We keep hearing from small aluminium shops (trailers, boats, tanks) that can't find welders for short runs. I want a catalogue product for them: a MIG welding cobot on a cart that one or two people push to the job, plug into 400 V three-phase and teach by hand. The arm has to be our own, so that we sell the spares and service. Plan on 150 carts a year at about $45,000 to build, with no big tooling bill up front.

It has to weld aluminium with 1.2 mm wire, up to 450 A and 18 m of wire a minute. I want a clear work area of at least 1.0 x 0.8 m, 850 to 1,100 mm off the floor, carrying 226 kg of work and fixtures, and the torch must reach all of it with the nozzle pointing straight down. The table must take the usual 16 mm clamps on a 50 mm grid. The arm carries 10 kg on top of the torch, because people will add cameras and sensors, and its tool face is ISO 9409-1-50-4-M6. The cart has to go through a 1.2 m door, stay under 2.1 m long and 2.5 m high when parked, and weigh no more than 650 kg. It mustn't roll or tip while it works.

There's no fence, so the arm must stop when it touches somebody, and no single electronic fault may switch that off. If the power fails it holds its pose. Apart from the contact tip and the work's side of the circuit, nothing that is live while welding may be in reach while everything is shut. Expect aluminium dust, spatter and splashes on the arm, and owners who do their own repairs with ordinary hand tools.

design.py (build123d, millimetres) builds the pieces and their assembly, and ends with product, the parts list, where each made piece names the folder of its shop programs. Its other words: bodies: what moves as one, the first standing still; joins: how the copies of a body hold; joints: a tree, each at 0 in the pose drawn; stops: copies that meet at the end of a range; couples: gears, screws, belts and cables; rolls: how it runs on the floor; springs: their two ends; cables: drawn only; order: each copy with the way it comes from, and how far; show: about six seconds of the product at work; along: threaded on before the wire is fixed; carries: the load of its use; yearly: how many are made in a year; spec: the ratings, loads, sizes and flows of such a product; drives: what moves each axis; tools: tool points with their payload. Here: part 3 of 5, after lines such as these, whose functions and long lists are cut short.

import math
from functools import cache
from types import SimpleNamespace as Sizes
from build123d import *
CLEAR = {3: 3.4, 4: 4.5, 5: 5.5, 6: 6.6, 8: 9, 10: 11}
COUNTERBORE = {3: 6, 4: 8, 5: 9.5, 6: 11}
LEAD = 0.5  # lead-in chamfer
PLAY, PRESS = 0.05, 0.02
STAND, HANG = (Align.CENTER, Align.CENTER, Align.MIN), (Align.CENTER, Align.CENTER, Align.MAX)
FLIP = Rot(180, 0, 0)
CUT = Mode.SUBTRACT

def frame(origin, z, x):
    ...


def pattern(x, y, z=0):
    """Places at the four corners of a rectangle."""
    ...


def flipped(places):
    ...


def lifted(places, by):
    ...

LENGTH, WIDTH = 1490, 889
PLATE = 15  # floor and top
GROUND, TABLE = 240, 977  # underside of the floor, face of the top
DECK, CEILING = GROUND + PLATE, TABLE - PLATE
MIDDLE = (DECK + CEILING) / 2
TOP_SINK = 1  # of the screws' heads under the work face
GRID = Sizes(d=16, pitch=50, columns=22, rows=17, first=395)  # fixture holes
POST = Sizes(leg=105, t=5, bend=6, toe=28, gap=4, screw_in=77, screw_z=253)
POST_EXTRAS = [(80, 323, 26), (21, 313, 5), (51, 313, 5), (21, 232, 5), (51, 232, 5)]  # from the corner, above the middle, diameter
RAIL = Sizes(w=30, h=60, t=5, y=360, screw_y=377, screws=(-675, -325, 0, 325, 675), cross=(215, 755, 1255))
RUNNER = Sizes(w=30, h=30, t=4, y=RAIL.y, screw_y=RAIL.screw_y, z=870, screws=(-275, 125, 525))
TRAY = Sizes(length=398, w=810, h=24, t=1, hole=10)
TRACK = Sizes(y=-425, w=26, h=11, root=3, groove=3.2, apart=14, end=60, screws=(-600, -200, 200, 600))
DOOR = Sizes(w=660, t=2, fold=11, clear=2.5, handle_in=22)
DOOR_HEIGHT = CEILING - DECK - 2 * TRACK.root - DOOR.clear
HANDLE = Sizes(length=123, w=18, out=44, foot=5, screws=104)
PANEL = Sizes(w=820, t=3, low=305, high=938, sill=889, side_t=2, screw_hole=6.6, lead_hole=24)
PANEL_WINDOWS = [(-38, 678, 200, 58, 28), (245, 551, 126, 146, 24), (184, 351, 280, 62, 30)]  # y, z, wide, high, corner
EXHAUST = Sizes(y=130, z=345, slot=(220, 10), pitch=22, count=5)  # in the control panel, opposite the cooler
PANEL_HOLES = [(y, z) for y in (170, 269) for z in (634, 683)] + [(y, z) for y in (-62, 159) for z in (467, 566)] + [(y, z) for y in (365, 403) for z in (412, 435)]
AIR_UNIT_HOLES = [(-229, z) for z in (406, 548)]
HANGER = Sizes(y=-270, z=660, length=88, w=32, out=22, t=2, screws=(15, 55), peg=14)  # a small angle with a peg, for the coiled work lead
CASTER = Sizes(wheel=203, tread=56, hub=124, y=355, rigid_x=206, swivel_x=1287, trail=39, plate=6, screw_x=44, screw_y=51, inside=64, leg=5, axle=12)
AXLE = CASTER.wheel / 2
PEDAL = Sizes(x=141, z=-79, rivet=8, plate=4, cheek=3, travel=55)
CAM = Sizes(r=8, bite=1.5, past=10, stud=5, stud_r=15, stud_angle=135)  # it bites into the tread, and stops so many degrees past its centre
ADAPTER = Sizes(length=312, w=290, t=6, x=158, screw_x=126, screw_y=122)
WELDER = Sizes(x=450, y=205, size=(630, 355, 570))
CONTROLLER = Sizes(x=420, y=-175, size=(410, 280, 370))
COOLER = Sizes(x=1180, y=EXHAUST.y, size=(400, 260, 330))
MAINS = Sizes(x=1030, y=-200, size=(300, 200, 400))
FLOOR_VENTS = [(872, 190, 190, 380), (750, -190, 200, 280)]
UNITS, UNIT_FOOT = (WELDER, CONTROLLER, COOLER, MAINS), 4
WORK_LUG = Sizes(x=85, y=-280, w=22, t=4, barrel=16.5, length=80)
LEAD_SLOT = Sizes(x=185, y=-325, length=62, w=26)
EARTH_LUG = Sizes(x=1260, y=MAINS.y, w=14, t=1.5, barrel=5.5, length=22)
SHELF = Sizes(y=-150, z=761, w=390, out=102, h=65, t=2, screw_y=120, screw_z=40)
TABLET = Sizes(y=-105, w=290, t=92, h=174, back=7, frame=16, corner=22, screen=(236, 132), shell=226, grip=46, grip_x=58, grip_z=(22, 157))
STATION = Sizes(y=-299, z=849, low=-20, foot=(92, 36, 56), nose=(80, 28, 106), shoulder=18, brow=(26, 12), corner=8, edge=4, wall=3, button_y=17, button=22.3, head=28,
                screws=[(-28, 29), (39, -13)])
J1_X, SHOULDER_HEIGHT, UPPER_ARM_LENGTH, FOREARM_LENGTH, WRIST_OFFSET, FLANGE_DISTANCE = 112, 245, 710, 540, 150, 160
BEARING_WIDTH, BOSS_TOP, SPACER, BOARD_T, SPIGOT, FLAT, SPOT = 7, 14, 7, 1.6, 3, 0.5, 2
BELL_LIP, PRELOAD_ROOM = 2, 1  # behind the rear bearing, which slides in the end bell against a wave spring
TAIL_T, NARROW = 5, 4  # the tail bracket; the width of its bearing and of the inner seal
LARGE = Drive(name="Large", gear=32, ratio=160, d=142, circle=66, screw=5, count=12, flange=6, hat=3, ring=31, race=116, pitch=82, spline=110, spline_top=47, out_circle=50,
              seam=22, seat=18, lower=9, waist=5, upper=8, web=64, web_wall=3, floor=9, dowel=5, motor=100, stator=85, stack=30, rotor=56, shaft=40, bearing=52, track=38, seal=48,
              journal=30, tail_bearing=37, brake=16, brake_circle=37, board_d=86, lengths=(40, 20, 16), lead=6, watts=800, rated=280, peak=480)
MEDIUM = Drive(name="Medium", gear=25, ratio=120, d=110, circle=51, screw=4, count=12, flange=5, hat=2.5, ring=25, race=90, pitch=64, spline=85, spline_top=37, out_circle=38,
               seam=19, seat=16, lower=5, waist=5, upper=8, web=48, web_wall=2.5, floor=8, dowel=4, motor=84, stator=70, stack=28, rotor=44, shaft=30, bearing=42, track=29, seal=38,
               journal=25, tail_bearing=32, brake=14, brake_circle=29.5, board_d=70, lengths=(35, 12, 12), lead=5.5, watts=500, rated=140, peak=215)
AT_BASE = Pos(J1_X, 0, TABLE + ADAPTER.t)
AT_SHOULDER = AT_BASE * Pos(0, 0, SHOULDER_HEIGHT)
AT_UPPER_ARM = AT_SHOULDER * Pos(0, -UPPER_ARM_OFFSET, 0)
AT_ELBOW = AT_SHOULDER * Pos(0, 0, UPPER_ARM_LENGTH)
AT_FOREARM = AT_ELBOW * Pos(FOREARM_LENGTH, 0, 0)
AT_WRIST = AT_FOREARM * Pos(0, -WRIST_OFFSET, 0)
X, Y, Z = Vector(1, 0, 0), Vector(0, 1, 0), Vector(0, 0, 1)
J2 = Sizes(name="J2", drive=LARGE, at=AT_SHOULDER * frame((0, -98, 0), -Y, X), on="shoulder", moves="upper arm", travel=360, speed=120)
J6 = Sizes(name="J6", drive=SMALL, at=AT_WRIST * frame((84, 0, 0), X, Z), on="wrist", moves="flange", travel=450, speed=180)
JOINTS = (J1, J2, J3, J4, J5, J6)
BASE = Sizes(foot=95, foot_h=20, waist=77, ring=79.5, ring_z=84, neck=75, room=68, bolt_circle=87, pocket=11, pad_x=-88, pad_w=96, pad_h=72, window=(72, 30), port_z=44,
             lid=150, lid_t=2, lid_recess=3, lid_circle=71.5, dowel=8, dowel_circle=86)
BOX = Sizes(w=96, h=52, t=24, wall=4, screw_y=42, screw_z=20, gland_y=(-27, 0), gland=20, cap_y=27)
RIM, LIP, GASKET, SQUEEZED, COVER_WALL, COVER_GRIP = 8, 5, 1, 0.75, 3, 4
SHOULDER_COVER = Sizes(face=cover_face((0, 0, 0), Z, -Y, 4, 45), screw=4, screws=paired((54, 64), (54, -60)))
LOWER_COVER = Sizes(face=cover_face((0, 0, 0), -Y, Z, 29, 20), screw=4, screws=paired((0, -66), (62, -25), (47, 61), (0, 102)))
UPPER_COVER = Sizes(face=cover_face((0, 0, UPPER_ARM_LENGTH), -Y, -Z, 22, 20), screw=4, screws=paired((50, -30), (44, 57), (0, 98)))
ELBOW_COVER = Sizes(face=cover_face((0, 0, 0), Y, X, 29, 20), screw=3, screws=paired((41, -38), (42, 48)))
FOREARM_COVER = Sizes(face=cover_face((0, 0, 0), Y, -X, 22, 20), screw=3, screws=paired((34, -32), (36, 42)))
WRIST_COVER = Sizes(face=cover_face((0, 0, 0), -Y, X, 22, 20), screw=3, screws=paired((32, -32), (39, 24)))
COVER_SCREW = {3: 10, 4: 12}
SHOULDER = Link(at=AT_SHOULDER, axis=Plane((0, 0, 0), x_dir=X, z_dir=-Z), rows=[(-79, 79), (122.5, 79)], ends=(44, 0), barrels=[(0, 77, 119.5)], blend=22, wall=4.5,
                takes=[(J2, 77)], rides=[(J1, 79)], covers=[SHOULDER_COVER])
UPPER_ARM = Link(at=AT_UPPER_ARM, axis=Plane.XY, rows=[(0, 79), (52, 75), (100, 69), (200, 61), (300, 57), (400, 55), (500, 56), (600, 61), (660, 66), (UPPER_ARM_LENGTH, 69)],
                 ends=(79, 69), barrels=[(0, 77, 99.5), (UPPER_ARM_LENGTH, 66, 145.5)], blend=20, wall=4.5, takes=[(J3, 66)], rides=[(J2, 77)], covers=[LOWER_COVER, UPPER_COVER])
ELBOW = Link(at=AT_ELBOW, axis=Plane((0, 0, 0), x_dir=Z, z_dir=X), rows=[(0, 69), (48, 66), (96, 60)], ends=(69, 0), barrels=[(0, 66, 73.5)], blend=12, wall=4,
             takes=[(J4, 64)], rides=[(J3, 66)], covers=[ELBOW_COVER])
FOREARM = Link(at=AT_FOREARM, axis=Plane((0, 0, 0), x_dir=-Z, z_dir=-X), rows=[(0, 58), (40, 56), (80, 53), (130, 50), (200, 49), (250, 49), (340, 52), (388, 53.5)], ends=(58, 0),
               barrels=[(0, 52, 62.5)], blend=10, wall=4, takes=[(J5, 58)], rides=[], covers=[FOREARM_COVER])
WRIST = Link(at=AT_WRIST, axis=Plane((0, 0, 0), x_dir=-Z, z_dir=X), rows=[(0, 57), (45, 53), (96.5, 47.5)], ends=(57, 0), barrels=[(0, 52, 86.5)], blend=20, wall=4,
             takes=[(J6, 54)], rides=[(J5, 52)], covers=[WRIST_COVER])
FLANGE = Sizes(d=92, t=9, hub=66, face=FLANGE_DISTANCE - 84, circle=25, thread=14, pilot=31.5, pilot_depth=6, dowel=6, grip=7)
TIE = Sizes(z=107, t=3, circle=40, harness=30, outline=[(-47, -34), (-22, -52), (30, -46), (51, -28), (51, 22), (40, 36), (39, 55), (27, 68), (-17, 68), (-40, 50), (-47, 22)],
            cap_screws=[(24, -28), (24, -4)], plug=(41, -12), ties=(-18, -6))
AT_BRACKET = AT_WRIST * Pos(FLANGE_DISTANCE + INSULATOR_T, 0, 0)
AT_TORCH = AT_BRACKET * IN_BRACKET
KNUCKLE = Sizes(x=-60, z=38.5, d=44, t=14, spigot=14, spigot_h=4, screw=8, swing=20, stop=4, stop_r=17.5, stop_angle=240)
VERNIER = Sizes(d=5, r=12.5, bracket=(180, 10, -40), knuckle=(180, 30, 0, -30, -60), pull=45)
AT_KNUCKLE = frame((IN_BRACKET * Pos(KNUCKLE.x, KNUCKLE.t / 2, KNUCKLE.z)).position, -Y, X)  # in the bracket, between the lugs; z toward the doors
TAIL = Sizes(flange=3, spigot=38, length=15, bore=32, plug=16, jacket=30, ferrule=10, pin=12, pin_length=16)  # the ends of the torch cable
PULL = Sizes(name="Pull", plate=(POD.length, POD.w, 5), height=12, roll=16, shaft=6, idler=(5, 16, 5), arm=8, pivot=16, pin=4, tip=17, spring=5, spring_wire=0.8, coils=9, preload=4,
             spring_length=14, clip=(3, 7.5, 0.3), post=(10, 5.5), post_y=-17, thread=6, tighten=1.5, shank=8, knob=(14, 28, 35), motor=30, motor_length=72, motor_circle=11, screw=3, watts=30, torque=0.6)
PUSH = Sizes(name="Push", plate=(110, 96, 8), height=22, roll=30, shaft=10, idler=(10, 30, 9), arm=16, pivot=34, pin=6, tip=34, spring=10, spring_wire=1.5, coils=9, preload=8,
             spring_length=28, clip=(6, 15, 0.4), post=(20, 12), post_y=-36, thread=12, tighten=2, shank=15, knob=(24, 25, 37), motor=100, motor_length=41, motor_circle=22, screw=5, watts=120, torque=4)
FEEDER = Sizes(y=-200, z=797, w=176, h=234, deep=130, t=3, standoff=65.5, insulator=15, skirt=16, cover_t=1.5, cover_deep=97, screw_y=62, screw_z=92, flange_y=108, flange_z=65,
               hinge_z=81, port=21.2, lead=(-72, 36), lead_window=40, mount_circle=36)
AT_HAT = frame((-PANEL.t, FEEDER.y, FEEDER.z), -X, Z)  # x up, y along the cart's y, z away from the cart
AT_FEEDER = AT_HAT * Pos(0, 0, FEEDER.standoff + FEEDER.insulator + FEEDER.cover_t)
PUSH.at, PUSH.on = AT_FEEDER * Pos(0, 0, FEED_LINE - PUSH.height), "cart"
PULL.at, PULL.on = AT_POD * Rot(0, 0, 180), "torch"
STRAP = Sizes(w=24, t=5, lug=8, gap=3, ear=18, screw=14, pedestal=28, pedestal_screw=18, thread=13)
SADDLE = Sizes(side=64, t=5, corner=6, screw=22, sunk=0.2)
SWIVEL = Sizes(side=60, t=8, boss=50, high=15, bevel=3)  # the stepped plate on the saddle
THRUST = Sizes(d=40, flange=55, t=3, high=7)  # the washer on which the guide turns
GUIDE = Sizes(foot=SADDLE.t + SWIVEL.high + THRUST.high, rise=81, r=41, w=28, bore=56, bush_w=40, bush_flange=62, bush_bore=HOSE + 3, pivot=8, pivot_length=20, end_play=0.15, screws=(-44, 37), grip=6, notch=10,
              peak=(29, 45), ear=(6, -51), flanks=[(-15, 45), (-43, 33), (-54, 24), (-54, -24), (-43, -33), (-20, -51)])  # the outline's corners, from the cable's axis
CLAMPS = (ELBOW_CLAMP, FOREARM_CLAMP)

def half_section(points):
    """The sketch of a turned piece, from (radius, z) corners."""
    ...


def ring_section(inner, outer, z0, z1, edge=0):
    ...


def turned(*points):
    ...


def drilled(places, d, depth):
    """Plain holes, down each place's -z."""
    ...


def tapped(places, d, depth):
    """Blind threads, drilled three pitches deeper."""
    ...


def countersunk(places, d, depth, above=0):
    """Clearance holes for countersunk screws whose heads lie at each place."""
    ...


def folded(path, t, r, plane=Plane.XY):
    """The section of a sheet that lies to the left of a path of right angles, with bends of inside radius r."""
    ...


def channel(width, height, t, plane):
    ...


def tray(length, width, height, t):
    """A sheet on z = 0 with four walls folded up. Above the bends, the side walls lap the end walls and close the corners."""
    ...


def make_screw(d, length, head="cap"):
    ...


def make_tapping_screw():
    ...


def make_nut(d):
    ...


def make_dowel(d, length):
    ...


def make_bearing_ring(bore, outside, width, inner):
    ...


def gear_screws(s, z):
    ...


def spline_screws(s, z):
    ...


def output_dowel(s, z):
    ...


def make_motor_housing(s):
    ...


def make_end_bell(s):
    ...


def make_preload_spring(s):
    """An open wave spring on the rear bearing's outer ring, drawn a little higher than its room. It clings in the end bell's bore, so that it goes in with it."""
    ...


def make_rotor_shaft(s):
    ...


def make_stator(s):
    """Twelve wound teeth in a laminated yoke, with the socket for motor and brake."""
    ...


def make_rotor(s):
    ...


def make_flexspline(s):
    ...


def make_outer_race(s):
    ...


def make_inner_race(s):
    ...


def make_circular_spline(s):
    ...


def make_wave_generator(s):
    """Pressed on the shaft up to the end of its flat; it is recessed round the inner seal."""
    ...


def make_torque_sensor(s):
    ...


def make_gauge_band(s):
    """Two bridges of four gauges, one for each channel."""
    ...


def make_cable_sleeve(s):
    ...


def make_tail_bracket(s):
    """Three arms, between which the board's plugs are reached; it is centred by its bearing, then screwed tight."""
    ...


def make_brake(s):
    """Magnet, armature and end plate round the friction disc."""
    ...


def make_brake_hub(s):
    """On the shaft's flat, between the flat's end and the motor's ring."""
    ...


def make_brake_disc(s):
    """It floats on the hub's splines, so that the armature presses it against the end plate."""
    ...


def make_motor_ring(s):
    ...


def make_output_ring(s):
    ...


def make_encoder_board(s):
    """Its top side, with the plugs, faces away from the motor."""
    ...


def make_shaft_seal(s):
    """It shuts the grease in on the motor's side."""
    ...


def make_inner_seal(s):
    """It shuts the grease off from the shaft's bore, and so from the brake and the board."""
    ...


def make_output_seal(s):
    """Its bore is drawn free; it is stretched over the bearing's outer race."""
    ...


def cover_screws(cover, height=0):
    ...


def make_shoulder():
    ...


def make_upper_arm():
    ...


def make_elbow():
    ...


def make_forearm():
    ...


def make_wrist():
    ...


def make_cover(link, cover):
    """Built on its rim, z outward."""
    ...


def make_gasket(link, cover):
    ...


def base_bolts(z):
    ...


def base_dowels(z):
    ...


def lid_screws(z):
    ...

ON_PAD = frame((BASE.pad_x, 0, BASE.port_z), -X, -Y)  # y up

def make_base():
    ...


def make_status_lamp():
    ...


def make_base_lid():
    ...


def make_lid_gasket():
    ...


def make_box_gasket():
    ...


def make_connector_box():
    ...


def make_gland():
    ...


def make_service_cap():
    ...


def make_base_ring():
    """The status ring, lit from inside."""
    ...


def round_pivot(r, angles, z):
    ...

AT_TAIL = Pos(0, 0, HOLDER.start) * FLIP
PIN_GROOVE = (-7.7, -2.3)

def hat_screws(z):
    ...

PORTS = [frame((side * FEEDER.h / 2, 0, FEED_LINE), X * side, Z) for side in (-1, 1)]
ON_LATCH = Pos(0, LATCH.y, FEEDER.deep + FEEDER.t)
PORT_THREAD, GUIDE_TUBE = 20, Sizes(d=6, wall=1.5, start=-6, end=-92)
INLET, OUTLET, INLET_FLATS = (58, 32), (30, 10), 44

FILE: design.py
OUTLET_SCREW = frame((0, OUTLET[0] / 2, OUTLET[1] + sum(PIN_GROOVE) / 2), Y, X)


def port_section(d, high):
    r, bore = PORT_THREAD / 2, GUIDE_TUBE.d / 2 + PLAY
    mouth = [(TAIL.pin / 2, high, LEAD), (TAIL.pin / 2, GUIDE_TUBE.start), (bore, GUIDE_TUBE.start)]
    return [(bore, -16), (r, -16, 1), (r, -4.5), (r - 1.2, -4.5), (r - 1.2, -1.8), (r + 0.5, -1.8), (r + 0.5, 0), (d / 2, 0), (d / 2, high, 1.5), *mouth]


def make_wire_outlet():
    """The socket for the torch cable's plug, which a set screw holds by its groove."""
    with BuildPart() as outlet:
        revolve(half_section(port_section(*OUTLET)))
        drilled([OUTLET_SCREW], 5, OUTLET[0] / 2)
    return outlet.part


def make_wire_inlet():
    d, high = INLET
    with BuildPart() as inlet:
        revolve(half_section(port_section(d, high)))
        Box(INLET_FLATS, INLET_FLATS, 3 * high, mode=Mode.INTERSECT)
    return inlet.part


def make_guide_tube():
    """It leads the soft wire up to the rolls"""
    g = GUIDE_TUBE
    return turned(*ring_section(g.d - 2 * g.wall, g.d, g.end, g.start))


def make_drum_conduit():
    """The last 80 mm of the insulating conduit that brings the live wire from its drum"""
    start = GUIDE_TUBE.start + 0.3
    return turned(*ring_section(GUIDE_TUBE.d - 2 * GUIDE_TUBE.wall, TAIL.pin - PLAY, start, start + 80))


# ---------------------------------------------------------------- cable clamps
def clamp_screw(c):
    """It draws the ears together, opposite the saddle."""
    return frame((-c.r - STRAP.screw, STRAP.gap / 2 + STRAP.lug, 0), Y, X)


def saddle_screws(x):
    return [frame((x, side * STRAP.pedestal_screw, 0), X, Z) for side in (1, -1)]


def make_clamp_half(c, threaded=False):
    """The screw passes through the ear of one half, and is threaded in that of the other."""
    s, outer, face = STRAP, c.r + STRAP.t, STRAP.gap / 2 + STRAP.lug
    with BuildPart() as half:
        with BuildSketch() as sketch:
            Circle(outer)
            Rectangle(c.top, s.pedestal, align=Align.MIN)
            Rectangle(outer + s.ear, face, align=(Align.MAX, Align.MIN))
            Circle(c.r, mode=CUT)
            split(bisect_by=Plane.ZX.offset(s.gap / 2))
            fillet([v for v in sketch.vertices() if abs(math.hypot(v.X, v.Y) - outer) < 0.01 and v.Y > s.gap], 4.5)
        extrude(amount=s.w / 2, both=True)
        drilled([clamp_screw(c)], 5 if threaded else CLEAR[5], s.lug)
        tapped(saddle_screws(c.top)[:1], 5, s.thread)
    return half.part


ON_SADDLE = frame((0, 0, 0), X, Y)  # z away from the limb
GUIDE_PIVOT = ON_SADDLE * Pos(0, 0, SADDLE.t + SWIVEL.high)


def guide_screws(high):
    return [ON_SADDLE * p for p in pattern(SADDLE.screw, SADDLE.screw, high)]


def make_saddle():
    """It joins the two halves of a clamp."""
    s = SADDLE
    with BuildPart() as saddle:
        with BuildSketch(Plane.YZ):
            RectangleRounded(s.side, s.side, s.corner)
        extrude(amount=s.t)
        countersunk(saddle_screws(s.t - s.sunk), 5, s.t, s.sunk)
        drilled(guide_screws(s.t), CLEAR[5], s.t)
    return saddle.part


def make_guide_plate():
    s, low = SWIVEL, SADDLE.t
    with BuildPart() as plate:
        with BuildSketch(Plane.YZ.offset(low)):
            RectangleRounded(s.side, s.side, SADDLE.corner)
        extrude(amount=s.t)
        add(ON_SADDLE * turned((0, low), (s.boss / 2, low), (s.boss / 2, low + s.high, s.bevel), (0, low + s.high)))
        countersunk(guide_screws(low + s.t), 5, s.t)
        drilled([GUIDE_PIVOT], GUIDE.pivot - 2, s.high)
    return plate.part


def guide_washer_section():
    t, bore = THRUST, GUIDE.pivot / 2 + 0.1
    return [(bore, 0), (t.d / 2, 0, LEAD), (t.d / 2, t.high - t.t), (t.flange / 2, t.high - t.t), (t.flange / 2, t.high, LEAD), (bore, t.high)]


def make_guide_washer():
    return turned(*guide_washer_section())


def guide_cap_screws(x):
    """On the ear, and under the peak."""
    return [frame((GUIDE.rise + x, y, 0), X, Z) for y in GUIDE.screws]


def guide_ring(keep):
    """The outline of a guide, below or above its split: a round crown, which runs straight into a peak on one side and down to a low ear on the other."""
    g = GUIDE

    def touch(corner, side):
        angle = math.atan2(corner[1], corner[0]) - side * math.acos(g.r / math.hypot(*corner))
        return g.r * math.cos(angle), g.r * math.sin(angle)

    with BuildSketch() as sketch:
        with BuildLine():
            Polyline(touch(g.peak, 1), g.peak, *g.flanks, g.ear, touch(g.ear, -1))
            ThreePointArc(touch(g.ear, -1), (g.r, 0), touch(g.peak, 1))
        make_face()
        fillet(sketch.vertices().filter_by_position(Axis.X, g.foot - g.rise + 1, 0), 12)
        fillet(sketch.vertices().sort_by_distance((*g.peak, 0))[0], 3)
        Circle(g.bore / 2, mode=CUT)
        split(bisect_by=Plane.YZ, keep=keep)
    return Pos(g.rise, 0) * sketch.sketch


def make_cable_guide():
    g = GUIDE
    with BuildPart() as guide:
        extrude(guide_ring(Keep.BOTTOM), g.w / 2, both=True)
        drilled(lifted([GUIDE_PIVOT], g.rise), g.pivot + PLAY, g.rise)
        drilled(lifted([GUIDE_PIVOT], g.rise), 14, g.rise - g.pivot_length + g.end_play)
        tapped(guide_cap_screws(0), 5, 15)
    return guide.part


def make_guide_cap():
    g = GUIDE
    with BuildPart() as cap:
        extrude(guide_ring(Keep.TOP), g.w / 2, both=True)
        drilled(guide_cap_screws(g.grip), CLEAR[5], g.grip)
        drilled(guide_cap_screws(g.r)[1:], COUNTERBORE[5], g.r - g.grip)
        with BuildSketch(Plane.YZ.offset(g.rise + g.grip)):
            with Locations((g.screws[0] - g.notch, 0)):
                SlotCenterToCenter(2 * g.notch, g.notch)
        extrude(amount=g.r, mode=CUT)
    return cap.part


PIVOT_THREAD = 11


def make_guide_pivot():
    g, thread = GUIDE, GUIDE.pivot / 2 - 1
    with BuildPart() as screw:
        revolve(half_section([(0, -PIVOT_THREAD), (thread, -PIVOT_THREAD, LEAD), (thread, 0), (g.pivot / 2 - PRESS, 0), (g.pivot / 2 - PRESS, g.pivot_length), (6.5, g.pivot_length),
                              (6.5, g.pivot_length + 5.5, LEAD), (0, g.pivot_length + 5.5)]))
        with BuildSketch(Plane.XY.offset(g.pivot_length + 5.5)):
            RegularPolygon(2, 6, major_radius=False)
        extrude(amount=-3, mode=CUT)
    return screw.part


def guide_bush_section():
    """It is slid onto the cable before the ends are crimped, and lies in the guide between its flanges."""
    g = GUIDE
    bore, r, half, waist = g.bush_bore / 2, g.bore / 2 - 0.1, g.bush_w / 2, g.w / 2 + 0.1
    side = [(bore, 8), (bore + 1, half - 5), (bore + 3.5, half), (g.bush_flange / 2, half, 1), (g.bush_flange / 2, waist), (r, waist)]
    return side + [(a, -z, *more) for a, z, *more in side[::-1]]


def make_guide_bush():
    return turned(*guide_bush_section())


# ---------------------------------------------------------------- cart
CASTERS = [Pos(x, side * CASTER.y, GROUND) for x in (CASTER.rigid_x, CASTER.swivel_x) for side in (-1, 1)]
WHEELS = [place * frame((CASTER.trail * (k > 1), 0, AXLE - GROUND), Y, X) for k, place in enumerate(CASTERS)]
POSTS = [Pos(x, side * WIDTH / 2, MIDDLE) * Rot(0, 0, turn) for x, side, turn in ((0, -1, 0), (0, 1, 270), (LENGTH, 1, 180), (LENGTH, -1, 90))]
DOOR_X = POST.leg + HANDLE.w / 2 - DOOR.handle_in + DOOR.w / 2
DOORS = [frame((x, TRACK.y + side * TRACK.apart / 2 - DOOR.t / 2, DECK + TRACK.root + DOOR_HEIGHT / 2), Y, X * -side) for x, side in ((DOOR_X, -1), (LENGTH - DOOR_X, 1))]
DOOR_TRAVEL = LENGTH - POST.leg - HANDLE.w - DOOR_X - DOOR.w / 2
ON_DOOR = Pos(DOOR.handle_in - DOOR.w / 2, 0, 0) * FLIP
TRACKS = [Pos(LENGTH / 2, TRACK.y, DECK), Pos(LENGTH / 2, TRACK.y, CEILING) * FLIP]
TRAYS = [Pos(LENGTH / 2 + x, 0, RUNNER.z) for x in RUNNER.screws]
AT_SHELF = Pos(LENGTH + PANEL.t + SHELF.out / 2, SHELF.y, SHELF.z)
AT_STATION = frame((LENGTH + PANEL.t, STATION.y, STATION.z), X, Y)
BUTTONS = [AT_STATION * Pos(side * STATION.button_y, 0, STATION.nose[2]) for side in (-1, 1)]
AT_HANGER = frame((-PANEL.t, HANGER.y, HANGER.z), -X, -Y)
HANGER_PEG = frame((HANGER.t, 0, HANGER.peg), X, Z)
ON_PEDAL = frame((PEDAL.x, 0, PEDAL.z), Y, X)


def caster_screws(z):
    return flipped(pattern(CASTER.screw_x, CASTER.screw_y, z))


def unit_screws(unit, z):
    return pattern(unit.size[0] / 2 - 40, unit.size[1] / 2 + 13, z)


def both_sides(r, z):
    return [Pos(LENGTH / 2, r.y, z) * Rot(0, 180, 0), Pos(LENGTH / 2, -r.y, z) * FLIP]


def track_screws(z):
    return [Pos(x, 0, z) for x in TRACK.screws]


def top_screws(z):
    return [Pos(LENGTH / 2 + x, side * RAIL.screw_y, z) for side in (-1, 1) for x in RAIL.screws]


def adapter_screws(z):
    return [Pos(ADAPTER.x, 0) * p for p in pattern(ADAPTER.screw_x, ADAPTER.screw_y, z)]


def under_base(places):
    return [Pos(J1_X, 0) * p for p in places]


def panel_screws(x, way):
    return [frame((x, side * (WIDTH / 2 - POST.screw_in), MIDDLE + up * POST.screw_z), way, Z) for side in (-1, 1) for up in (-1, 1)]


def side_screws(y):
    return [frame((x, y, MIDDLE + up * POST.screw_z), Y, Z) for x in (POST.screw_in, LENGTH - POST.screw_in) for up in (-1, 1)]


def shelf_screws(out):
    return [frame((out - SHELF.out / 2, side * SHELF.screw_y, SHELF.screw_z), X, Z) for side in (-1, 1)]


def station_screws(z):
    return flipped([Pos(x, y, z) for x, y in STATION.screws])


def hanger_screws(z):
    return [Pos(x, 0, z) for x in HANGER.screws]


def handle_screws(z):
    return [Pos(0, side * HANDLE.screws / 2, z) for side in (-1, 1)]


def lug_screw(lug, z):
    return [Pos(lug.x, lug.y, z)]


def make_lug(lug):
    palm = 0.4 * lug.length
    with BuildPart() as terminal:
        with BuildSketch():
            Circle(lug.w / 2)
            Rectangle(palm + 4, lug.w, align=(Align.MIN, Align.CENTER))
            Circle(4.2, mode=CUT)
        extrude(amount=lug.t)
        with BuildSketch(Plane.YZ.offset(lug.length)):
            with Locations((0, lug.barrel / 2 + 0.2)):
                Circle(lug.barrel / 2)
        extrude(amount=palm - lug.length)
    return terminal.part


def deck_plate():
    with BuildSketch() as sketch:
        with Locations((LENGTH / 2, 0)):
            RectangleRounded(LENGTH, WIDTH, POST.bend)
    return sketch.sketch


def make_floor_plate():
    with BuildPart() as floor:
        extrude(deck_plate(), PLATE)
        with BuildSketch():
            for x, y, length, width in FLOOR_VENTS:
                with Locations((x, y)):
                    RectangleRounded(length, width, 25)
        extrude(amount=PLATE, mode=CUT)
        drilled([Pos(0, 0, -GROUND) * c * p for c in CASTERS for p in caster_screws(0)], 8, PLATE)
        drilled([Pos(u.x, u.y) * p for u in UNITS for p in unit_screws(u, PLATE)] + lug_screw(EARTH_LUG, PLATE), 8, PLATE)
        drilled([Pos(LENGTH / 2, TRACK.y) * p for p in track_screws(PLATE)], 4, PLATE)
    return floor.part


def make_table_top():
    g = GRID
    with BuildPart() as top:
        extrude(deck_plate(), PLATE)
        with BuildSketch():
            with Locations((LEAD_SLOT.x, LEAD_SLOT.y)):
                SlotOverall(LEAD_SLOT.length, LEAD_SLOT.w, rotation=90)
        extrude(amount=PLATE, mode=CUT)
        countersunk(top_screws(PLATE - TOP_SINK), 6, PLATE, TOP_SINK)
        drilled(adapter_screws(PLATE) + lug_screw(WORK_LUG, PLATE) + under_base(base_bolts(PLATE) + base_dowels(PLATE)), 8, PLATE)
        drilled([Pos(LENGTH / 2, TRACK.y) * p for p in track_screws(PLATE)], 4, PLATE)
        drilled([Pos(g.first + g.pitch * i, g.pitch * (k - g.rows // 2), PLATE) for i in range(g.columns) for k in range(g.rows)], g.d, PLATE)
    return top.part


def make_adapter_plate():
    a = ADAPTER
    with BuildPart() as plate:
        with BuildSketch():
            with Locations((a.x, 0)):
                RectangleRounded(a.length, a.w, 12)
        extrude(amount=a.t)
        drilled(adapter_screws(a.t) + under_base(base_bolts(a.t)), CLEAR[8], a.t)
        drilled(under_base(base_dowels(a.t)), BASE.dowel + 0.1, a.t)
    return plate.part


def post_screws():
    return [frame((x, y, side * POST.screw_z), out, Z) for x, y, out in ((POST.screw_in, 0, -Y), (0, POST.screw_in, -X)) for side in (-1, 1)]


def make_post(extras=()):
    p, high = POST, CEILING - DECK
    with BuildPart() as post:
        extrude(folded([(0, p.leg), (0, 0), (p.leg, 0)], p.t, p.bend), high / 2, both=True)
        with Locations(*[(x, y, side * high / 2) for x, y in ((p.toe, 0), (0, p.toe)) for side in (-1, 1)]):
            Box(p.leg, p.leg, 2 * p.gap, align=(Align.MIN, Align.MIN, Align.CENTER), mode=CUT)
        drilled(post_screws(), 5, p.t)
        for y, z, d in extras:
            drilled([frame((0, y, z), -X, Z)], d, p.t)
    return post.part


def make_rail(r, length, thread=None):
    with BuildPart() as rail:
        with BuildSketch(Plane.YZ):
            Polygon((0, 0), (r.w, 0), (r.w, r.t), (r.t, r.t), (r.t, r.h), (0, r.h), align=None)
        extrude(amount=length / 2, both=True)
        if thread:
            drilled(rail_screws(r), thread, r.t)
    return rail.part


def rail_screws(r):
    """Evenly about the middle, so that the rail serves either side."""
    return [Pos(x, r.screw_y - r.y, r.t) for x in sorted({side * x for x in r.screws for side in (-1, 1)})]


def tray_pegs(z):
    return [Pos(0, side * RUNNER.screw_y, z) for side in (-1, 1)]


def make_spatter_tray():
    """It drops over two screws' heads, under the side rails, and lifts out by the doors."""
    with BuildPart() as pan:
        tray(TRAY.length, TRAY.w, TRAY.h, TRAY.t)
        drilled(tray_pegs(TRAY.t), TRAY.hole, TRAY.t)
    return pan.part


def track_section():
    t = TRACK
    grooves = [(y + side * t.groove / 2, z) for y in (t.apart / 2, -t.apart / 2) for side, z in ((1, t.h), (1, t.root), (-1, t.root), (-1, t.h))]
    return [(-t.w / 2, 0), (t.w / 2, 0), (t.w / 2, t.h), *grooves, (-t.w / 2, t.h)]


def make_door_track():
    with BuildPart() as track:
        with BuildSketch(Plane.YZ):
            Polygon(*track_section(), align=None)
        extrude(amount=LENGTH / 2 - TRACK.end, both=True)
        countersunk(track_screws(TRACK.h), 4, TRACK.h)
    return track.part


def make_door():
    d = DOOR
    with BuildPart() as door:
        extrude(channel(d.w, d.fold, d.t, Plane.XZ), DOOR_HEIGHT / 2 - TRACK.h - 3, both=True)
        Box(d.w - 6 * d.t, DOOR_HEIGHT, d.t, align=STAND)
        drilled([ON_DOOR * p for p in handle_screws(0)], CLEAR[5], d.t)
    return door.part


def make_handle():
    h = HANDLE
    with BuildPart() as handle:
        with BuildSketch(Plane.YZ) as sketch:
            side = [(h.length / 2, 0), (h.length / 2, 12), (36, h.out)]
            inner = [(30, h.out - 11), (42, 8), (42, 0)]
            Polygon(*side, *[(-y, z) for y, z in side[::-1] + inner[::-1]], *inner, align=None)
            fillet(sketch.vertices().filter_by_position(Axis.Y, 20, 50), 8)
            with Locations((0, h.out - 18)):
                with GridLocations(14, 0, 4, 1):
                    Circle(9.5, mode=CUT)
        extrude(amount=h.w / 2, both=True)
        drilled(handle_screws(h.foot), CLEAR[5], h.foot)
        drilled(handle_screws(h.out), COUNTERBORE[5], h.out - h.foot)
    return handle.part


def end_panel():
    p = PANEL
    with BuildSketch(Plane.YZ) as sketch:
        with Locations((0, (p.low + p.high) / 2)):
            RectangleRounded(p.w, p.high - p.low, 5)
        with Locations((0, p.sill + 50)):
            RectangleRounded(WIDTH - 2 * POST.leg, 100, 3, mode=CUT)
    return sketch.sketch


def make_feeder_panel():
    t = PANEL.t
    with BuildPart() as panel:
        extrude(end_panel(), -t)
        with BuildSketch(Plane.YZ):
            for y, z, wide, high, corner in PANEL_WINDOWS:
                with Locations((y, z)):
                    RectangleRounded(wide, high, corner)
            with Locations(*PANEL_HOLES, *AIR_UNIT_HOLES):
                Circle(3)
        extrude(amount=-t, mode=CUT)
        drilled(panel_screws(-t, -X), PANEL.screw_hole, t)
        drilled([AT_HAT * p for p in hat_screws(0)], CLEAR[6], t)
        drilled([AT_HAT * Pos(*FEEDER.lead)], PANEL.lead_hole, t)
        drilled([AT_HANGER * p for p in hanger_screws(0)], CLEAR[5], t)
    return panel.part


def make_hanger():
    h = HANGER
    with BuildPart() as hanger:
        extrude(folded([(0, h.out), (0, 0), (h.length, 0)], h.t, h.t, Plane.XZ), h.w / 2, both=True)
        drilled(hanger_screws(h.t) + [HANGER_PEG], CLEAR[5], h.t)
    return hanger.part


TABLET_LEAD = (TABLET.y, SHELF.z + SHELF.h + 25)


def make_control_panel():
    t, here = PANEL.t, Pos(-LENGTH, 0, 0)
    with BuildPart() as panel:
        extrude(end_panel(), t)
        drilled(panel_screws(t, X), PANEL.screw_hole, t)
        drilled([here * AT_SHELF * p for p in shelf_screws(0)], CLEAR[6], t)
        drilled([here * AT_STATION * p for p in station_screws(-t)], CLEAR[3], t)
        drilled([here * AT_STATION, frame((t, *TABLET_LEAD), X, Z)], PANEL.lead_hole, t)
        with BuildSketch(Plane.YZ):
            with Locations(*[(EXHAUST.y, EXHAUST.z + k * EXHAUST.pitch) for k in range(EXHAUST.count)]):
                SlotOverall(*EXHAUST.slot)
        extrude(amount=t, mode=CUT)
    return panel.part


def make_grommet():
    r, t = PANEL.lead_hole / 2, PANEL.t
    return turned((r - 2, -t - 1.5, 0.5), (r + 1.5, -t - 1.5, 0.8), (r + 1.5, -t), (r, -t), (r, 0), (r + 1.5, 0), (r + 1.5, 1.5, 0.8), (r - 2, 1.5, 0.5))


def make_side_panel():
    t = PANEL.side_t
    with BuildPart() as panel:
        with Locations((LENGTH / 2, t / 2, MIDDLE)):
            Box(LENGTH - 2 * POST.toe - 20, t, CEILING - DECK - 6)
        drilled(side_screws(t), PANEL.screw_hole, t)
    return panel.part


def make_shelf():
    with BuildPart() as shelf:
        tray(SHELF.out, SHELF.w, SHELF.h, SHELF.t)
        drilled(shelf_screws(SHELF.t), CLEAR[6], SHELF.t)
    return shelf.part


def make_tablet():
    """A tablet in a rounded bumper, on a narrower shell with a grip at each end; x runs out from its back."""
    t, (low, high) = TABLET, TABLET.grip_z
    with BuildPart() as shell:
        Box(t.t - t.frame / 2, t.shell, t.h - 2, align=(Align.MIN, Align.CENTER, Align.MIN))
        fillet(shell.edges().group_by(Axis.Z)[-1].sort_by(Axis.X)[:3] + shell.edges().filter_by(Axis.Z).group_by(Axis.X)[0], 14)
    with BuildPart() as grip:
        with BuildSketch(Plane.XY.offset(low)):
            with Locations((t.grip_x, 0)):
                SlotOverall(t.w - 12, t.grip, rotation=90)
        extrude(amount=high - low)
        fillet(grip.edges().filter_by(Plane.XY), 8)
        drilled([frame((t.grip_x, side * (t.w / 2 - 6), high - 26), Y * side, X) for side in (-1, 1)], 7, 3)
    with BuildPart() as tablet:
        with BuildSketch(Plane.YZ.offset(t.t)):
            with Locations((0, t.h / 2)):
                RectangleRounded(t.w, t.h, t.corner)
        extrude(amount=-t.frame)
        fillet(tablet.edges().filter_by(Plane.YZ), 6)
        with BuildSketch(Plane.YZ.offset(t.t)):
            with Locations((0, t.h / 2)):
                RectangleRounded(*t.screen, 6)
        extrude(amount=-2, mode=CUT)
        add([shell.part, grip.part])
    return tablet.part


def station_body(wall):
    """The station's outside, or with a wall the room in it."""
    s, low = STATION, STATION.low + wall
    (foot_w, foot_top, foot_out), (nose_w, nose_top, nose_out) = ((w - 2 * wall, top - wall, out - wall) for w, top, out in (s.foot, s.nose))
    long, high = (size - wall for size in s.brow)
    with BuildPart() as foot:
        with BuildSketch(Plane.YZ) as side:
            Polygon((low, 0), (foot_top, 0), (foot_top, foot_out), (low, foot_out), align=None)
            fillet(side.vertices().group_by(Axis.Y)[-1].sort_by(Axis.X)[-1], s.shoulder - wall)
        extrude(amount=foot_w / 2, both=True)
        fillet([e for e in foot.edges() if abs(abs(e.center().X) - foot_w / 2) < 0.01 and e.center().Z > 1 and e.center().Y > low + 1], s.edge + 1 - wall)
    with BuildPart() as nose:
        with BuildSketch(Plane.YZ) as side:
            Polygon((low, 0), (nose_top, 0), (nose_top, nose_out - long), (nose_top - high, nose_out), (low, nose_out), align=None)
            fillet(side.vertices().group_by(Axis.Y)[-1].sort_by(Axis.X)[0], s.edge + 1 - wall)
            with Locations((nose_top - high, nose_out - long)):
                Ellipse(high, long)
        extrude(amount=nose_w / 2, both=True)
        with BuildSketch(Plane.XZ):
            RectangleRounded(nose_w, 2 * nose_out, s.corner - wall)
        extrude(amount=nose_out, both=True, mode=Mode.INTERSECT)
    return [foot.part, nose.part]


def make_button_station():
    s = STATION
    with BuildPart() as station:
        add(station_body(0))
        add(station_body(s.wall), mode=CUT)
        with Locations(*flipped(station_screws(0))):
            Box(9, 9, 14, align=STAND)
        drilled(station_screws(0), 2.3, 14)
        drilled([Pos(side * s.button_y, 0, s.nose[2]) for side in (-1, 1)], s.button, s.wall)
    return station.part


def make_button():
    r = STATION.head / 2
    return turned((0, -45), (10, -45), (10, -18), (11, -18), (11, 0), (r, 0), (r, 4, 1), (0, 4))


def make_mushroom():
    r = STATION.head / 2
    return turned((0, 4), (9, 4), (9, 5), (r, 5), (r, 11, 2), (0, 12))


def make_button_nut():
    return turned(*ring_section(22, 28, -STATION.wall - 6, -STATION.wall, 0.5))


def make_unit(unit):
    """A cabinet with feet, louvres at both ends and a shallow recess in the door side."""
    length, width, high = unit.size
    with BuildPart() as cabinet:
        Box(length, width, high, align=STAND)
        chamfer(cabinet.edges().filter_by(Axis.X).group_by(Axis.Z)[-1], 15)
        Box(length - 40, width + 50, UNIT_FOOT, align=STAND)
        with Locations(*[(side * length / 2, 0, 40 + 22 * k) for side in (-1, 1) for k in range(5)]):
            Box(12, width - 70, 10, mode=CUT)
        with Locations((0, -width / 2, high * 0.7)):
            Box(length * 0.5, 6, high * 0.3, mode=CUT)
        drilled(unit_screws(unit, UNIT_FOOT), CLEAR[8], UNIT_FOOT)
    return cabinet.part


def caster_legs(side, x, lever=0):
    """Two legs of that outline, and the axle bolt through them and the brake's lever."""
    c = CASTER
    for way in (-1, 1):
        extrude(Pos(0, way * c.inside / 2, 0) * side, c.leg, dir=Y * way)
    with BuildPart() as bolt:
        Cylinder(c.axle / 2, c.inside + 34 + 2 * lever)
        for way in (-1, 1):
            with BuildSketch(Plane.XY.offset(way * (c.inside / 2 + c.leg + lever))):
                RegularPolygon(9.5, 6, major_radius=False)
            extrude(amount=way * 8)
    add(frame((x, 0, AXLE - GROUND), Y, X) * bolt.part)


def make_rigid_fork():
    c, drop = CASTER, AXLE - GROUND
    with BuildSketch(Plane.XZ) as side:
        Polygon((-27, -c.plate), (-27, drop), (27, drop), (27, -c.plate), align=None)
        with Locations((0, drop)):
            Circle(27)
    with BuildPart() as fork:
        add(make_caster_plate(False))
        caster_legs(side.sketch, 0)
    return fork.part


def make_caster_plate(swivel=True):
    c = CASTER
    with BuildPart() as plate:
        with BuildSketch():
            RectangleRounded(2 * c.screw_x + 24, 2 * c.screw_y + 24, 10)
        extrude(amount=-c.plate)
        if swivel:
            revolve(half_section([(0, -c.plate), (36, -c.plate), (36, -16), (12, -16), (12, -24), (16, -24), (16, -28), (0, -28)]))
        drilled(caster_screws(-c.plate), CLEAR[8], c.plate)
    return plate.part


def make_swivel_fork():
    c, drop = CASTER, AXLE - GROUND
    with BuildSketch(Plane.XZ) as side:
        Polygon((-33, -20), (-33, -36), (c.trail - 20, drop - 12), (c.trail + 22, drop + 6), (24, -40), (24, -20), align=None)
        with Locations((c.trail, drop)):
            Circle(23)
        with Locations((15, -78)):
            RectangleRounded(9, 13, 2, rotation=20, mode=CUT)
    with BuildSketch(Plane.XZ) as carrier:
        Polygon((-4, -113), (12, -146), (38, -146), (150, -93), (153, -76), (114, -50), align=None)
    inside = c.inside / 2 + c.leg
    with BuildPart() as fork:
        revolve(half_section([(12.05, -16), (37, -16), (37, -33, 2), (16.5, -33), (16.5, -23.95), (12.05, -23.95)]))
        with Locations((-4.5, 0, -20)):
            Box(57, c.inside, 12, align=HANG)
        drilled([Pos(0, 0, -23.95)], 33, 10)
        drilled([Pos(0, 0, -16)], 24.1, 10)
        caster_legs(side.sketch, c.trail, PEDAL.plate)
        with Locations(ON_PEDAL):
            Cylinder(PEDAL.rivet / 2, 2 * (inside + PEDAL.plate + 2))
        for way in (-1, 1):
            extrude(Pos(0, way * inside, 0) * carrier.sketch, PEDAL.plate, dir=Y * way)
            with Locations(ON_PEDAL * Rot(0, 0, -CAM.stud_angle) * Pos(CAM.stud_r, 0, way * inside)):
                Cylinder(CAM.stud / 2, 2 * PEDAL.cheek)
    return fork.part


def make_brake_pedal():
    """Trodden down, it turns its cam into the tread and past centre, until the fork's studs meet the ends of its slots. A foot on the raised toe lets it go. The tongue by which it also locks the swivel is not drawn"""
    c, p, half = CASTER, PEDAL, CASTER.inside / 2 + CASTER.leg - 0.2
    deck = [(121, -47), (160, -70), (202, -60)]
    to_axle = Vector(c.trail - p.x, AXLE - GROUND - p.z)
    throw = to_axle.length - c.wheel / 2 + CAM.bite - CAM.r
    lobe = Vector(p.x, p.z) + to_axle.normalized().rotate(Axis.Z, p.travel - CAM.past) * throw
    with BuildPart() as pedal:
        with BuildSketch(Plane.XZ):
            Polygon(*deck, (202, -66), (146, -94), (130, -97), (119, -84), (117, -52), align=None)
            with BuildLine(mode=Mode.PRIVATE) as track:
                CenterArc((p.x, p.z), CAM.stud_r, CAM.stud_angle, p.travel)
            SlotArc(track.edge(), CAM.stud + PLAY, mode=CUT)
        extrude(amount=half, both=True)
        with BuildSketch(Plane.XZ):
            Polygon((100, deck[0][1] + 9), *[(x, z - p.cheek - 0.5) for x, z in deck], (210, -110), (100, -110), align=None)
        extrude(amount=half - p.cheek, both=True, mode=CUT)
        with BuildSketch(Plane.XZ):
            SlotCenterPoint((lobe + Vector(p.x, p.z)) / 2, lobe, 2 * CAM.r)
        extrude(amount=half - p.cheek, both=True)
        drilled([ON_PEDAL * Pos(0, 0, half)], p.rivet + 2 * PLAY, 2 * half)
    return pedal.part


def make_wheel_hub():
    c, r = CASTER, CASTER.hub / 2
    side = [(c.axle / 2 + PLAY, c.inside / 2 - 0.3), (16, c.inside / 2 - 0.3), (20, 22), (r - 10, 22), (r - 10, 12), (r - 5, 12), (r - 5, 24), (r, 24)]
    return turned(*side, *[(a, -b) for a, b in side[::-1]])


def make_tyre():
    c = CASTER
    with BuildPart() as tyre:
        with BuildSketch(Plane.XZ) as sketch:
            Polygon(*ring_section(c.hub, c.wheel, -c.tread / 2, c.tread / 2), align=None)
            fillet(sketch.vertices().group_by(Axis.X)[-1], 25)
            chamfer(sketch.vertices().group_by(Axis.X)[0], 4)
        revolve()
    return tyre.part


# ---------------------------------------------------------------- assembly
def at(places, piece, within=Location()):
    return [within * place * piece for place in places]


def in_joints(drive, piece, places=(Location(),)):
    return [j.at * place * piece for j in JOINTS if j.drive is drive for place in places]


def rotor_bearings(s):
    return [Location(), Pos(0, 0, s.bell + BELL_LIP + PRELOAD_ROOM)]


def rotor_bearing(s, inner):
    return make_bearing_ring(s.shaft, s.bearing, BEARING_WIDTH, inner)


def tail_bearing(s, inner):
    return make_bearing_ring(s.journal, s.tail_bearing, NARROW, inner)


def idler(w, widths):
    return w.at * Pos(0, w.idler_y, w.height + w.idler[2] * (widths - 0.5))

COVERS = [("Shoulder", SHOULDER, SHOULDER_COVER, "shoulder"), ("Lower arm", UPPER_ARM, LOWER_COVER, "upper arm"), ("Upper arm", UPPER_ARM, UPPER_COVER, "upper arm"),
          ("Elbow", ELBOW, ELBOW_COVER, "elbow"), ("Forearm", FOREARM, FOREARM_COVER, "forearm"), ("Wrist", WRIST, WRIST_COVER, "wrist")]
AT_TIE = J2.at * Pos(0, 0, TIE.z + TIE.t)
AT_PAD = AT_BASE * ON_PAD
AT_BOX = AT_PAD * Pos(0, 0, SQUEEZED)
LID_Z = BASE.lid_recess - SQUEEZED - BASE.lid_t
WORK_LUG.at, EARTH_LUG.at = lug_screw(WORK_LUG, TABLE)[0] * Rot(0, 0, -90), lug_screw(EARTH_LUG, DECK)[0] * Rot(0, 0, 180)
AT_FLANGE = J6.at * Pos(0, 0, FLANGE.face)
AT_LOCK_PIN = AT_BRACKET * AT_KNUCKLE * round_pivot(VERNIER.r, VERNIER.bracket, -KNUCKLE.t)[0] * FLIP
AT_LATCH = AT_FEEDER * ON_LATCH
GLANDS = [AT_BOX * Pos(y, 0, BOX.t) for y in BOX.gland_y]
SADDLES = [c.at * Pos(c.top, 0, 0) for c in CLAMPS]
CABLE_ENDS = [AT_TORCH * AT_TAIL, AT_FEEDER * PORTS[1] * Pos(0, 0, OUTLET[1])]
TIE_SPACER = TIE.z - LARGE.back + SPOT
PULL.idler_screw, PUSH.idler_screw = 12, 25

if __name__ == "__main__":
    assembly = Compound(children=[
        Pos(0, 0, GROUND) * make_floor_plate(),  # Floor plate-1
        Pos(0, 0, CEILING) * make_table_top(),  # Table top-1
        *at(POSTS[:3], make_post()),  # Post
        POSTS[3] * make_post(POST_EXTRAS),  # Control post-1
        *at(both_sides(RAIL, CEILING), make_rail(RAIL, LENGTH - 2 * POST.t, 6)),  # Side rail
        *at([Pos(x, 0, CEILING) * Rot(0, 0, 90) * FLIP for x in RAIL.cross], make_rail(RAIL, 2 * RAIL.y)),  # Cross rail
        *at(both_sides(RUNNER, RUNNER.z), make_rail(RUNNER, LENGTH - 2 * POST.t, 5)),  # Runner
        *at([t * p for t in TRAYS for p in tray_pegs(0)], make_screw(5, 8)),  # Tray peg
        *at(TRAYS, make_spatter_tray()),  # Spatter tray
        *at(top_screws(TABLE - TOP_SINK), make_screw(6, 20, "sunk")),  # Top screw
        *at(TRACKS, make_door_track()),  # Door track
        *at([t * p for t in TRACKS for p in track_screws(TRACK.h)], make_screw(4, 20, "sunk")),  # Track screw
        *at(DOORS, make_door()),  # Door
        *at([d * ON_DOOR for d in DOORS], make_handle()),  # Handle
        *at([d * ON_DOOR * p for d in DOORS for p in handle_screws(HANDLE.foot)], make_screw(5, 12)),  # Handle screw
        *at([d * ON_DOOR * p * FLIP for d in DOORS for p in handle_screws(-DOOR.t)], make_nut(5)),  # Handle nut
        Location() * make_feeder_panel(),  # Feeder panel-1
        AT_HANGER * make_hanger(),  # Hanger-1
        *at(hanger_screws(HANGER.t), make_screw(5, 12, "button"), AT_HANGER),  # Hanger screw
        AT_HANGER * HANGER_PEG * make_screw(5, 20, "button"),  # Hanger peg-1
        *at(flipped(hanger_screws(-PANEL.t) + lifted([HANGER_PEG], -HANGER.t)), make_nut(5), AT_HANGER),  # Hanger nut
        Pos(LENGTH, 0, 0) * make_control_panel(),  # Control panel-1
        Pos(0, WIDTH / 2, 0) * make_side_panel(),  # Side panel-1
        *at(panel_screws(-PANEL.t, -X) + panel_screws(LENGTH + PANEL.t, X) + side_screws(WIDTH / 2 + PANEL.side_t), make_screw(5, 8, "button")),  # Panel screw
        *at(CASTERS[:2], make_rigid_fork()),  # Rigid fork
        *at(WHEELS[:2], make_wheel_hub()),  # Rigid hub
        *at(WHEELS[:2], make_tyre()),  # Rigid tyre
        *at(CASTERS[2:], make_caster_plate()),  # Swivel plate
        *at(CASTERS[2:], make_swivel_fork()),  # Swivel fork
        *at(CASTERS[2:], make_brake_pedal()),  # Brake pedal
        *at(WHEELS[2:], make_wheel_hub()),  # Swivel hub
        *at(WHEELS[2:], make_tyre()),  # Swivel tyre
        *at([c * p for c in CASTERS for p in caster_screws(-CASTER.plate)], make_screw(8, 20)),  # Caster screw
        Pos(WELDER.x, WELDER.y, DECK) * make_unit(WELDER),  # Power source-1
        Pos(CONTROLLER.x, CONTROLLER.y, DECK) * make_unit(CONTROLLER),  # Controller-1
        Pos(COOLER.x, COOLER.y, DECK) * make_unit(COOLER),  # Cooler-1
        Pos(MAINS.x, MAINS.y, DECK) * make_unit(MAINS),  # Mains box-1
        *at([Pos(u.x, u.y, DECK) * p for u in UNITS for p in unit_screws(u, UNIT_FOOT)], make_screw(8, 16)),  # Unit screw
        WORK_LUG.at * make_lug(WORK_LUG),  # Work lug-1
        EARTH_LUG.at * make_lug(EARTH_LUG),  # Earth lug-1
        *at([lug.at * Pos(0, 0, lug.t) for lug in (WORK_LUG, EARTH_LUG)], make_screw(8, 16)),  # Lug screw
        AT_SHELF * make_shelf(),  # Tablet shelf-1
        *at(shelf_screws(SHELF.t), make_screw(6, 12, "button"), AT_SHELF),  # Shelf screw
        *at(flipped(shelf_screws(-PANEL.t)), make_nut(6), AT_SHELF),  # Shelf nut
        Pos(LENGTH + PANEL.t + TABLET.back, TABLET.y, SHELF.z + SHELF.t) * make_tablet(),  # Tablet-1
        *at([AT_HAT * Pos(*FEEDER.lead), AT_STATION, frame((LENGTH + PANEL.t, *TABLET_LEAD), X, Z)], make_grommet()),  # Grommet
        AT_STATION * make_button_station(),  # Button station-1
        *at(station_screws(-PANEL.t), make_tapping_screw(), AT_STATION),  # Station screw
        BUTTONS[0] * make_button(),  # Stop switch-1
        BUTTONS[0] * make_mushroom(),  # Stop mushroom-1
        BUTTONS[1] * make_button(),  # Reset button-1
        *at(BUTTONS, make_button_nut()),  # Button nut
        Pos(0, 0, TABLE) * make_adapter_plate(),  # Adapter plate-1
        *at(adapter_screws(TABLE + ADAPTER.t), make_screw(8, 20)),  # Adapter screw
        *at(base_dowels(-16), make_dowel(BASE.dowel, 24), AT_BASE),  # Base dowel
        AT_BASE * make_base(),  # Base-1
        *at(base_bolts(BASE.foot_h - 1), make_screw(8, 40), AT_BASE),  # Base bolt
        AT_BASE * Pos(0, 0, BASE.lid_recess - GASKET) * make_lid_gasket(),  # Lid gasket-1
        AT_BASE * Pos(0, 0, LID_Z) * make_base_lid(),  # Base lid-1
        *at(lid_screws(LID_Z), make_screw(3, 8, "sunk"), AT_BASE),  # Lid screw
        AT_BASE * make_status_lamp(),  # Status lamp-1
        AT_BASE * make_base_ring(),  # Base ring-1
        AT_PAD * make_box_gasket(),  # Box gasket-1
        AT_BOX * make_connector_box(),  # Connector box-1
        *at(pattern(BOX.screw_y, BOX.screw_z, BOX.t - 7), make_screw(4, 25), AT_BOX),  # Box screw
        *at(GLANDS, make_gland()),  # Gland
        AT_BOX * Pos(BOX.cap_y, 0, BOX.t) * make_service_cap(),  # Service cap-1
        AT_SHOULDER * make_shoulder(),  # Shoulder-1
        AT_UPPER_ARM * make_upper_arm(),  # Upper arm-1
        AT_ELBOW * make_elbow(),  # Elbow-1
        AT_FOREARM * make_forearm(),  # Forearm-1
        AT_WRIST * make_wrist(),  # Wrist-1
        SHOULDER.at * SHOULDER_COVER.face.location * make_cover(SHOULDER, SHOULDER_COVER),  # Shoulder cover-1
        SHOULDER.at * SHOULDER_COVER.face.location * make_gasket(SHOULDER, SHOULDER_COVER),  # Shoulder gasket-1
        UPPER_ARM.at * LOWER_COVER.face.location * make_cover(UPPER_ARM, LOWER_COVER),  # Lower arm cover-1
        UPPER_ARM.at * LOWER_COVER.face.location * make_gasket(UPPER_ARM, LOWER_COVER),  # Lower arm gasket-1
        UPPER_ARM.at * UPPER_COVER.face.location * make_cover(UPPER_ARM, UPPER_COVER),  # Upper arm cover-1
        UPPER_ARM.at * UPPER_COVER.face.location * make_gasket(UPPER_ARM, UPPER_COVER),  # Upper arm gasket-1
        ELBOW.at * ELBOW_COVER.face.location * make_cover(ELBOW, ELBOW_COVER),  # Elbow cover-1
        ELBOW.at * ELBOW_COVER.face.location * make_gasket(ELBOW, ELBOW_COVER),  # Elbow gasket-1
        FOREARM.at * FOREARM_COVER.face.location * make_cover(FOREARM, FOREARM_COVER),  # Forearm cover-1
        FOREARM.at * FOREARM_COVER.face.location * make_gasket(FOREARM, FOREARM_COVER),  # Forearm gasket-1
        WRIST.at * WRIST_COVER.face.location * make_cover(WRIST, WRIST_COVER),  # Wrist cover-1
        WRIST.at * WRIST_COVER.face.location * make_gasket(WRIST, WRIST_COVER),  # Wrist gasket-1
        *at([link.at * p for _, link, c, _ in COVERS[:3] for p in cover_screws(c, COVER_GRIP)], make_screw(4, COVER_SCREW[4])),  # Large cover screw
        *at([link.at * p for _, link, c, _ in COVERS[3:] for p in cover_screws(c, COVER_GRIP)], make_screw(3, COVER_SCREW[3])),  # Small cover screw
        *in_joints(LARGE, make_motor_housing(LARGE)),  # Large motor housing
        *in_joints(LARGE, make_end_bell(LARGE)),  # Large end bell
        *in_joints(LARGE, make_rotor_shaft(LARGE)),  # Large rotor shaft
        *in_joints(LARGE, make_stator(LARGE)),  # Large stator
        *in_joints(LARGE, make_rotor(LARGE)),  # Large rotor
        *in_joints(LARGE, rotor_bearing(LARGE, True), rotor_bearings(LARGE)),  # Large bearing inner ring
        *in_joints(LARGE, rotor_bearing(LARGE, False), rotor_bearings(LARGE)),  # Large bearing outer ring
        *in_joints(LARGE, make_preload_spring(LARGE)),  # Large preload spring
        *in_joints(LARGE, make_shaft_seal(LARGE)),  # Large shaft seal
        *in_joints(LARGE, make_inner_seal(LARGE), [Pos(0, 0, LARGE.spline_top - 2.5) * FLIP]),  # Large inner seal
        *in_joints(LARGE, make_brake(LARGE)),  # Large brake
        *in_joints(LARGE, make_brake_hub(LARGE)),  # Large brake hub
        *in_joints(LARGE, make_brake_disc(LARGE)),  # Large brake disc
        *in_joints(LARGE, make_motor_ring(LARGE)),  # Large motor encoder ring
        *in_joints(LARGE, make_output_ring(LARGE)),  # Large output encoder ring
        *in_joints(LARGE, make_encoder_board(LARGE), [Pos(0, 0, LARGE.board) * FLIP]),  # Large encoder board
        *in_joints(LARGE, make_tail_bracket(LARGE)),  # Large tail bracket
        *in_joints(LARGE, tail_bearing(LARGE, True), [Pos(0, 0, LARGE.bracket - NARROW)]),  # Large tail inner ring
        *in_joints(LARGE, tail_bearing(LARGE, False), [Pos(0, 0, LARGE.bracket - NARROW)]),  # Large tail outer ring
        *in_joints(LARGE, make_flexspline(LARGE)),  # Large flexspline
        *in_joints(LARGE, make_circular_spline(LARGE)),  # Large circular spline
        *in_joints(LARGE, make_wave_generator(LARGE)),  # Large wave generator
        *in_joints(LARGE, make_outer_race(LARGE)),  # Large outer race
        *in_joints(LARGE, make_inner_race(LARGE)),  # Large inner race
        *in_joints(LARGE, make_output_seal(LARGE)),  # Large output seal
        *in_joints(LARGE, make_torque_sensor(LARGE)),  # Large torque sensor
        *in_joints(LARGE, make_gauge_band(LARGE)),  # Large gauge band
        *in_joints(LARGE, make_cable_sleeve(LARGE)),  # Large cable sleeve
        *in_joints(LARGE, make_dowel(LARGE.dowel, 10), output_dowel(LARGE, LARGE.face - 6)),  # Large dowel
        *in_joints(LARGE, make_screw(LARGE.screw, LARGE.lengths[0]), gear_screws(LARGE, LARGE.ring)),  # Large gear screw
        *in_joints(LARGE, make_screw(LARGE.screw, LARGE.lengths[1]), spline_screws(LARGE, LARGE.spline_top + LARGE.lower)),  # Large spline screw
        *in_joints(MEDIUM, make_motor_housing(MEDIUM)),  # Medium motor housing
        *in_joints(MEDIUM, make_end_bell(MEDIUM)),  # Medium end bell
        *in_joints(MEDIUM, make_rotor_shaft(MEDIUM)),  # Medium rotor shaft
        *in_joints(MEDIUM, make_stator(MEDIUM)),  # Medium stator
        *in_joints(MEDIUM, make_rotor(MEDIUM)),  # Medium rotor
        *in_joints(MEDIUM, rotor_bearing(MEDIUM, True), rotor_bearings(MEDIUM)),  # Medium bearing inner ring
        *in_joints(MEDIUM, rotor_bearing(MEDIUM, False), rotor_bearings(MEDIUM)),  # Medium bearing outer ring
        *in_joints(MEDIUM, make_preload_spring(MEDIUM)),  # Medium preload spring
        *in_joints(MEDIUM, make_shaft_seal(MEDIUM)),  # Medium shaft seal
        *in_joints(MEDIUM, make_inner_seal(MEDIUM), [Pos(0, 0, MEDIUM.spline_top - 2.5) * FLIP]),  # Medium inner seal
        *in_joints(MEDIUM, make_brake(MEDIUM)),  # Medium brake
        *in_joints(MEDIUM, make_brake_hub(MEDIUM)),  # Medium brake hub
        *in_joints(MEDIUM, make_brake_disc(MEDIUM)),  # Medium brake disc
        *in_joints(MEDIUM, make_motor_ring(MEDIUM)),  # Medium motor encoder ring
        *in_joints(MEDIUM, make_output_ring(MEDIUM)),  # Medium output encoder ring
        *in_joints(MEDIUM, make_encoder_board(MEDIUM), [Pos(0, 0, MEDIUM.board) * FLIP]),  # Medium encoder board
        *in_joints(MEDIUM, make_tail_bracket(MEDIUM)),  # Medium tail bracket
        *in_joints(MEDIUM, tail_bearing(MEDIUM, True), [Pos(0, 0, MEDIUM.bracket - NARROW)]),  # Medium tail inner ring
        *in_joints(MEDIUM, tail_bearing(MEDIUM, False), [Pos(0, 0, MEDIUM.bracket - NARROW)]),  # Medium tail outer ring
        *in_joints(MEDIUM, make_flexspline(MEDIUM)),  # Medium flexspline
        *in_joints(MEDIUM, make_circular_spline(MEDIUM)),  # Medium circular spline
        *in_joints(MEDIUM, make_wave_generator(MEDIUM)),  # Medium wave generator
        *in_joints(MEDIUM, make_outer_race(MEDIUM)),  # Medium outer race
        *in_joints(MEDIUM, make_inner_race(MEDIUM)),  # Medium inner race
        *in_joints(MEDIUM, make_output_seal(MEDIUM)),  # Medium output seal
        *in_joints(MEDIUM, make_torque_sensor(MEDIUM)),  # Medium torque sensor
        *in_joints(MEDIUM, make_gauge_band(MEDIUM)),  # Medium gauge band
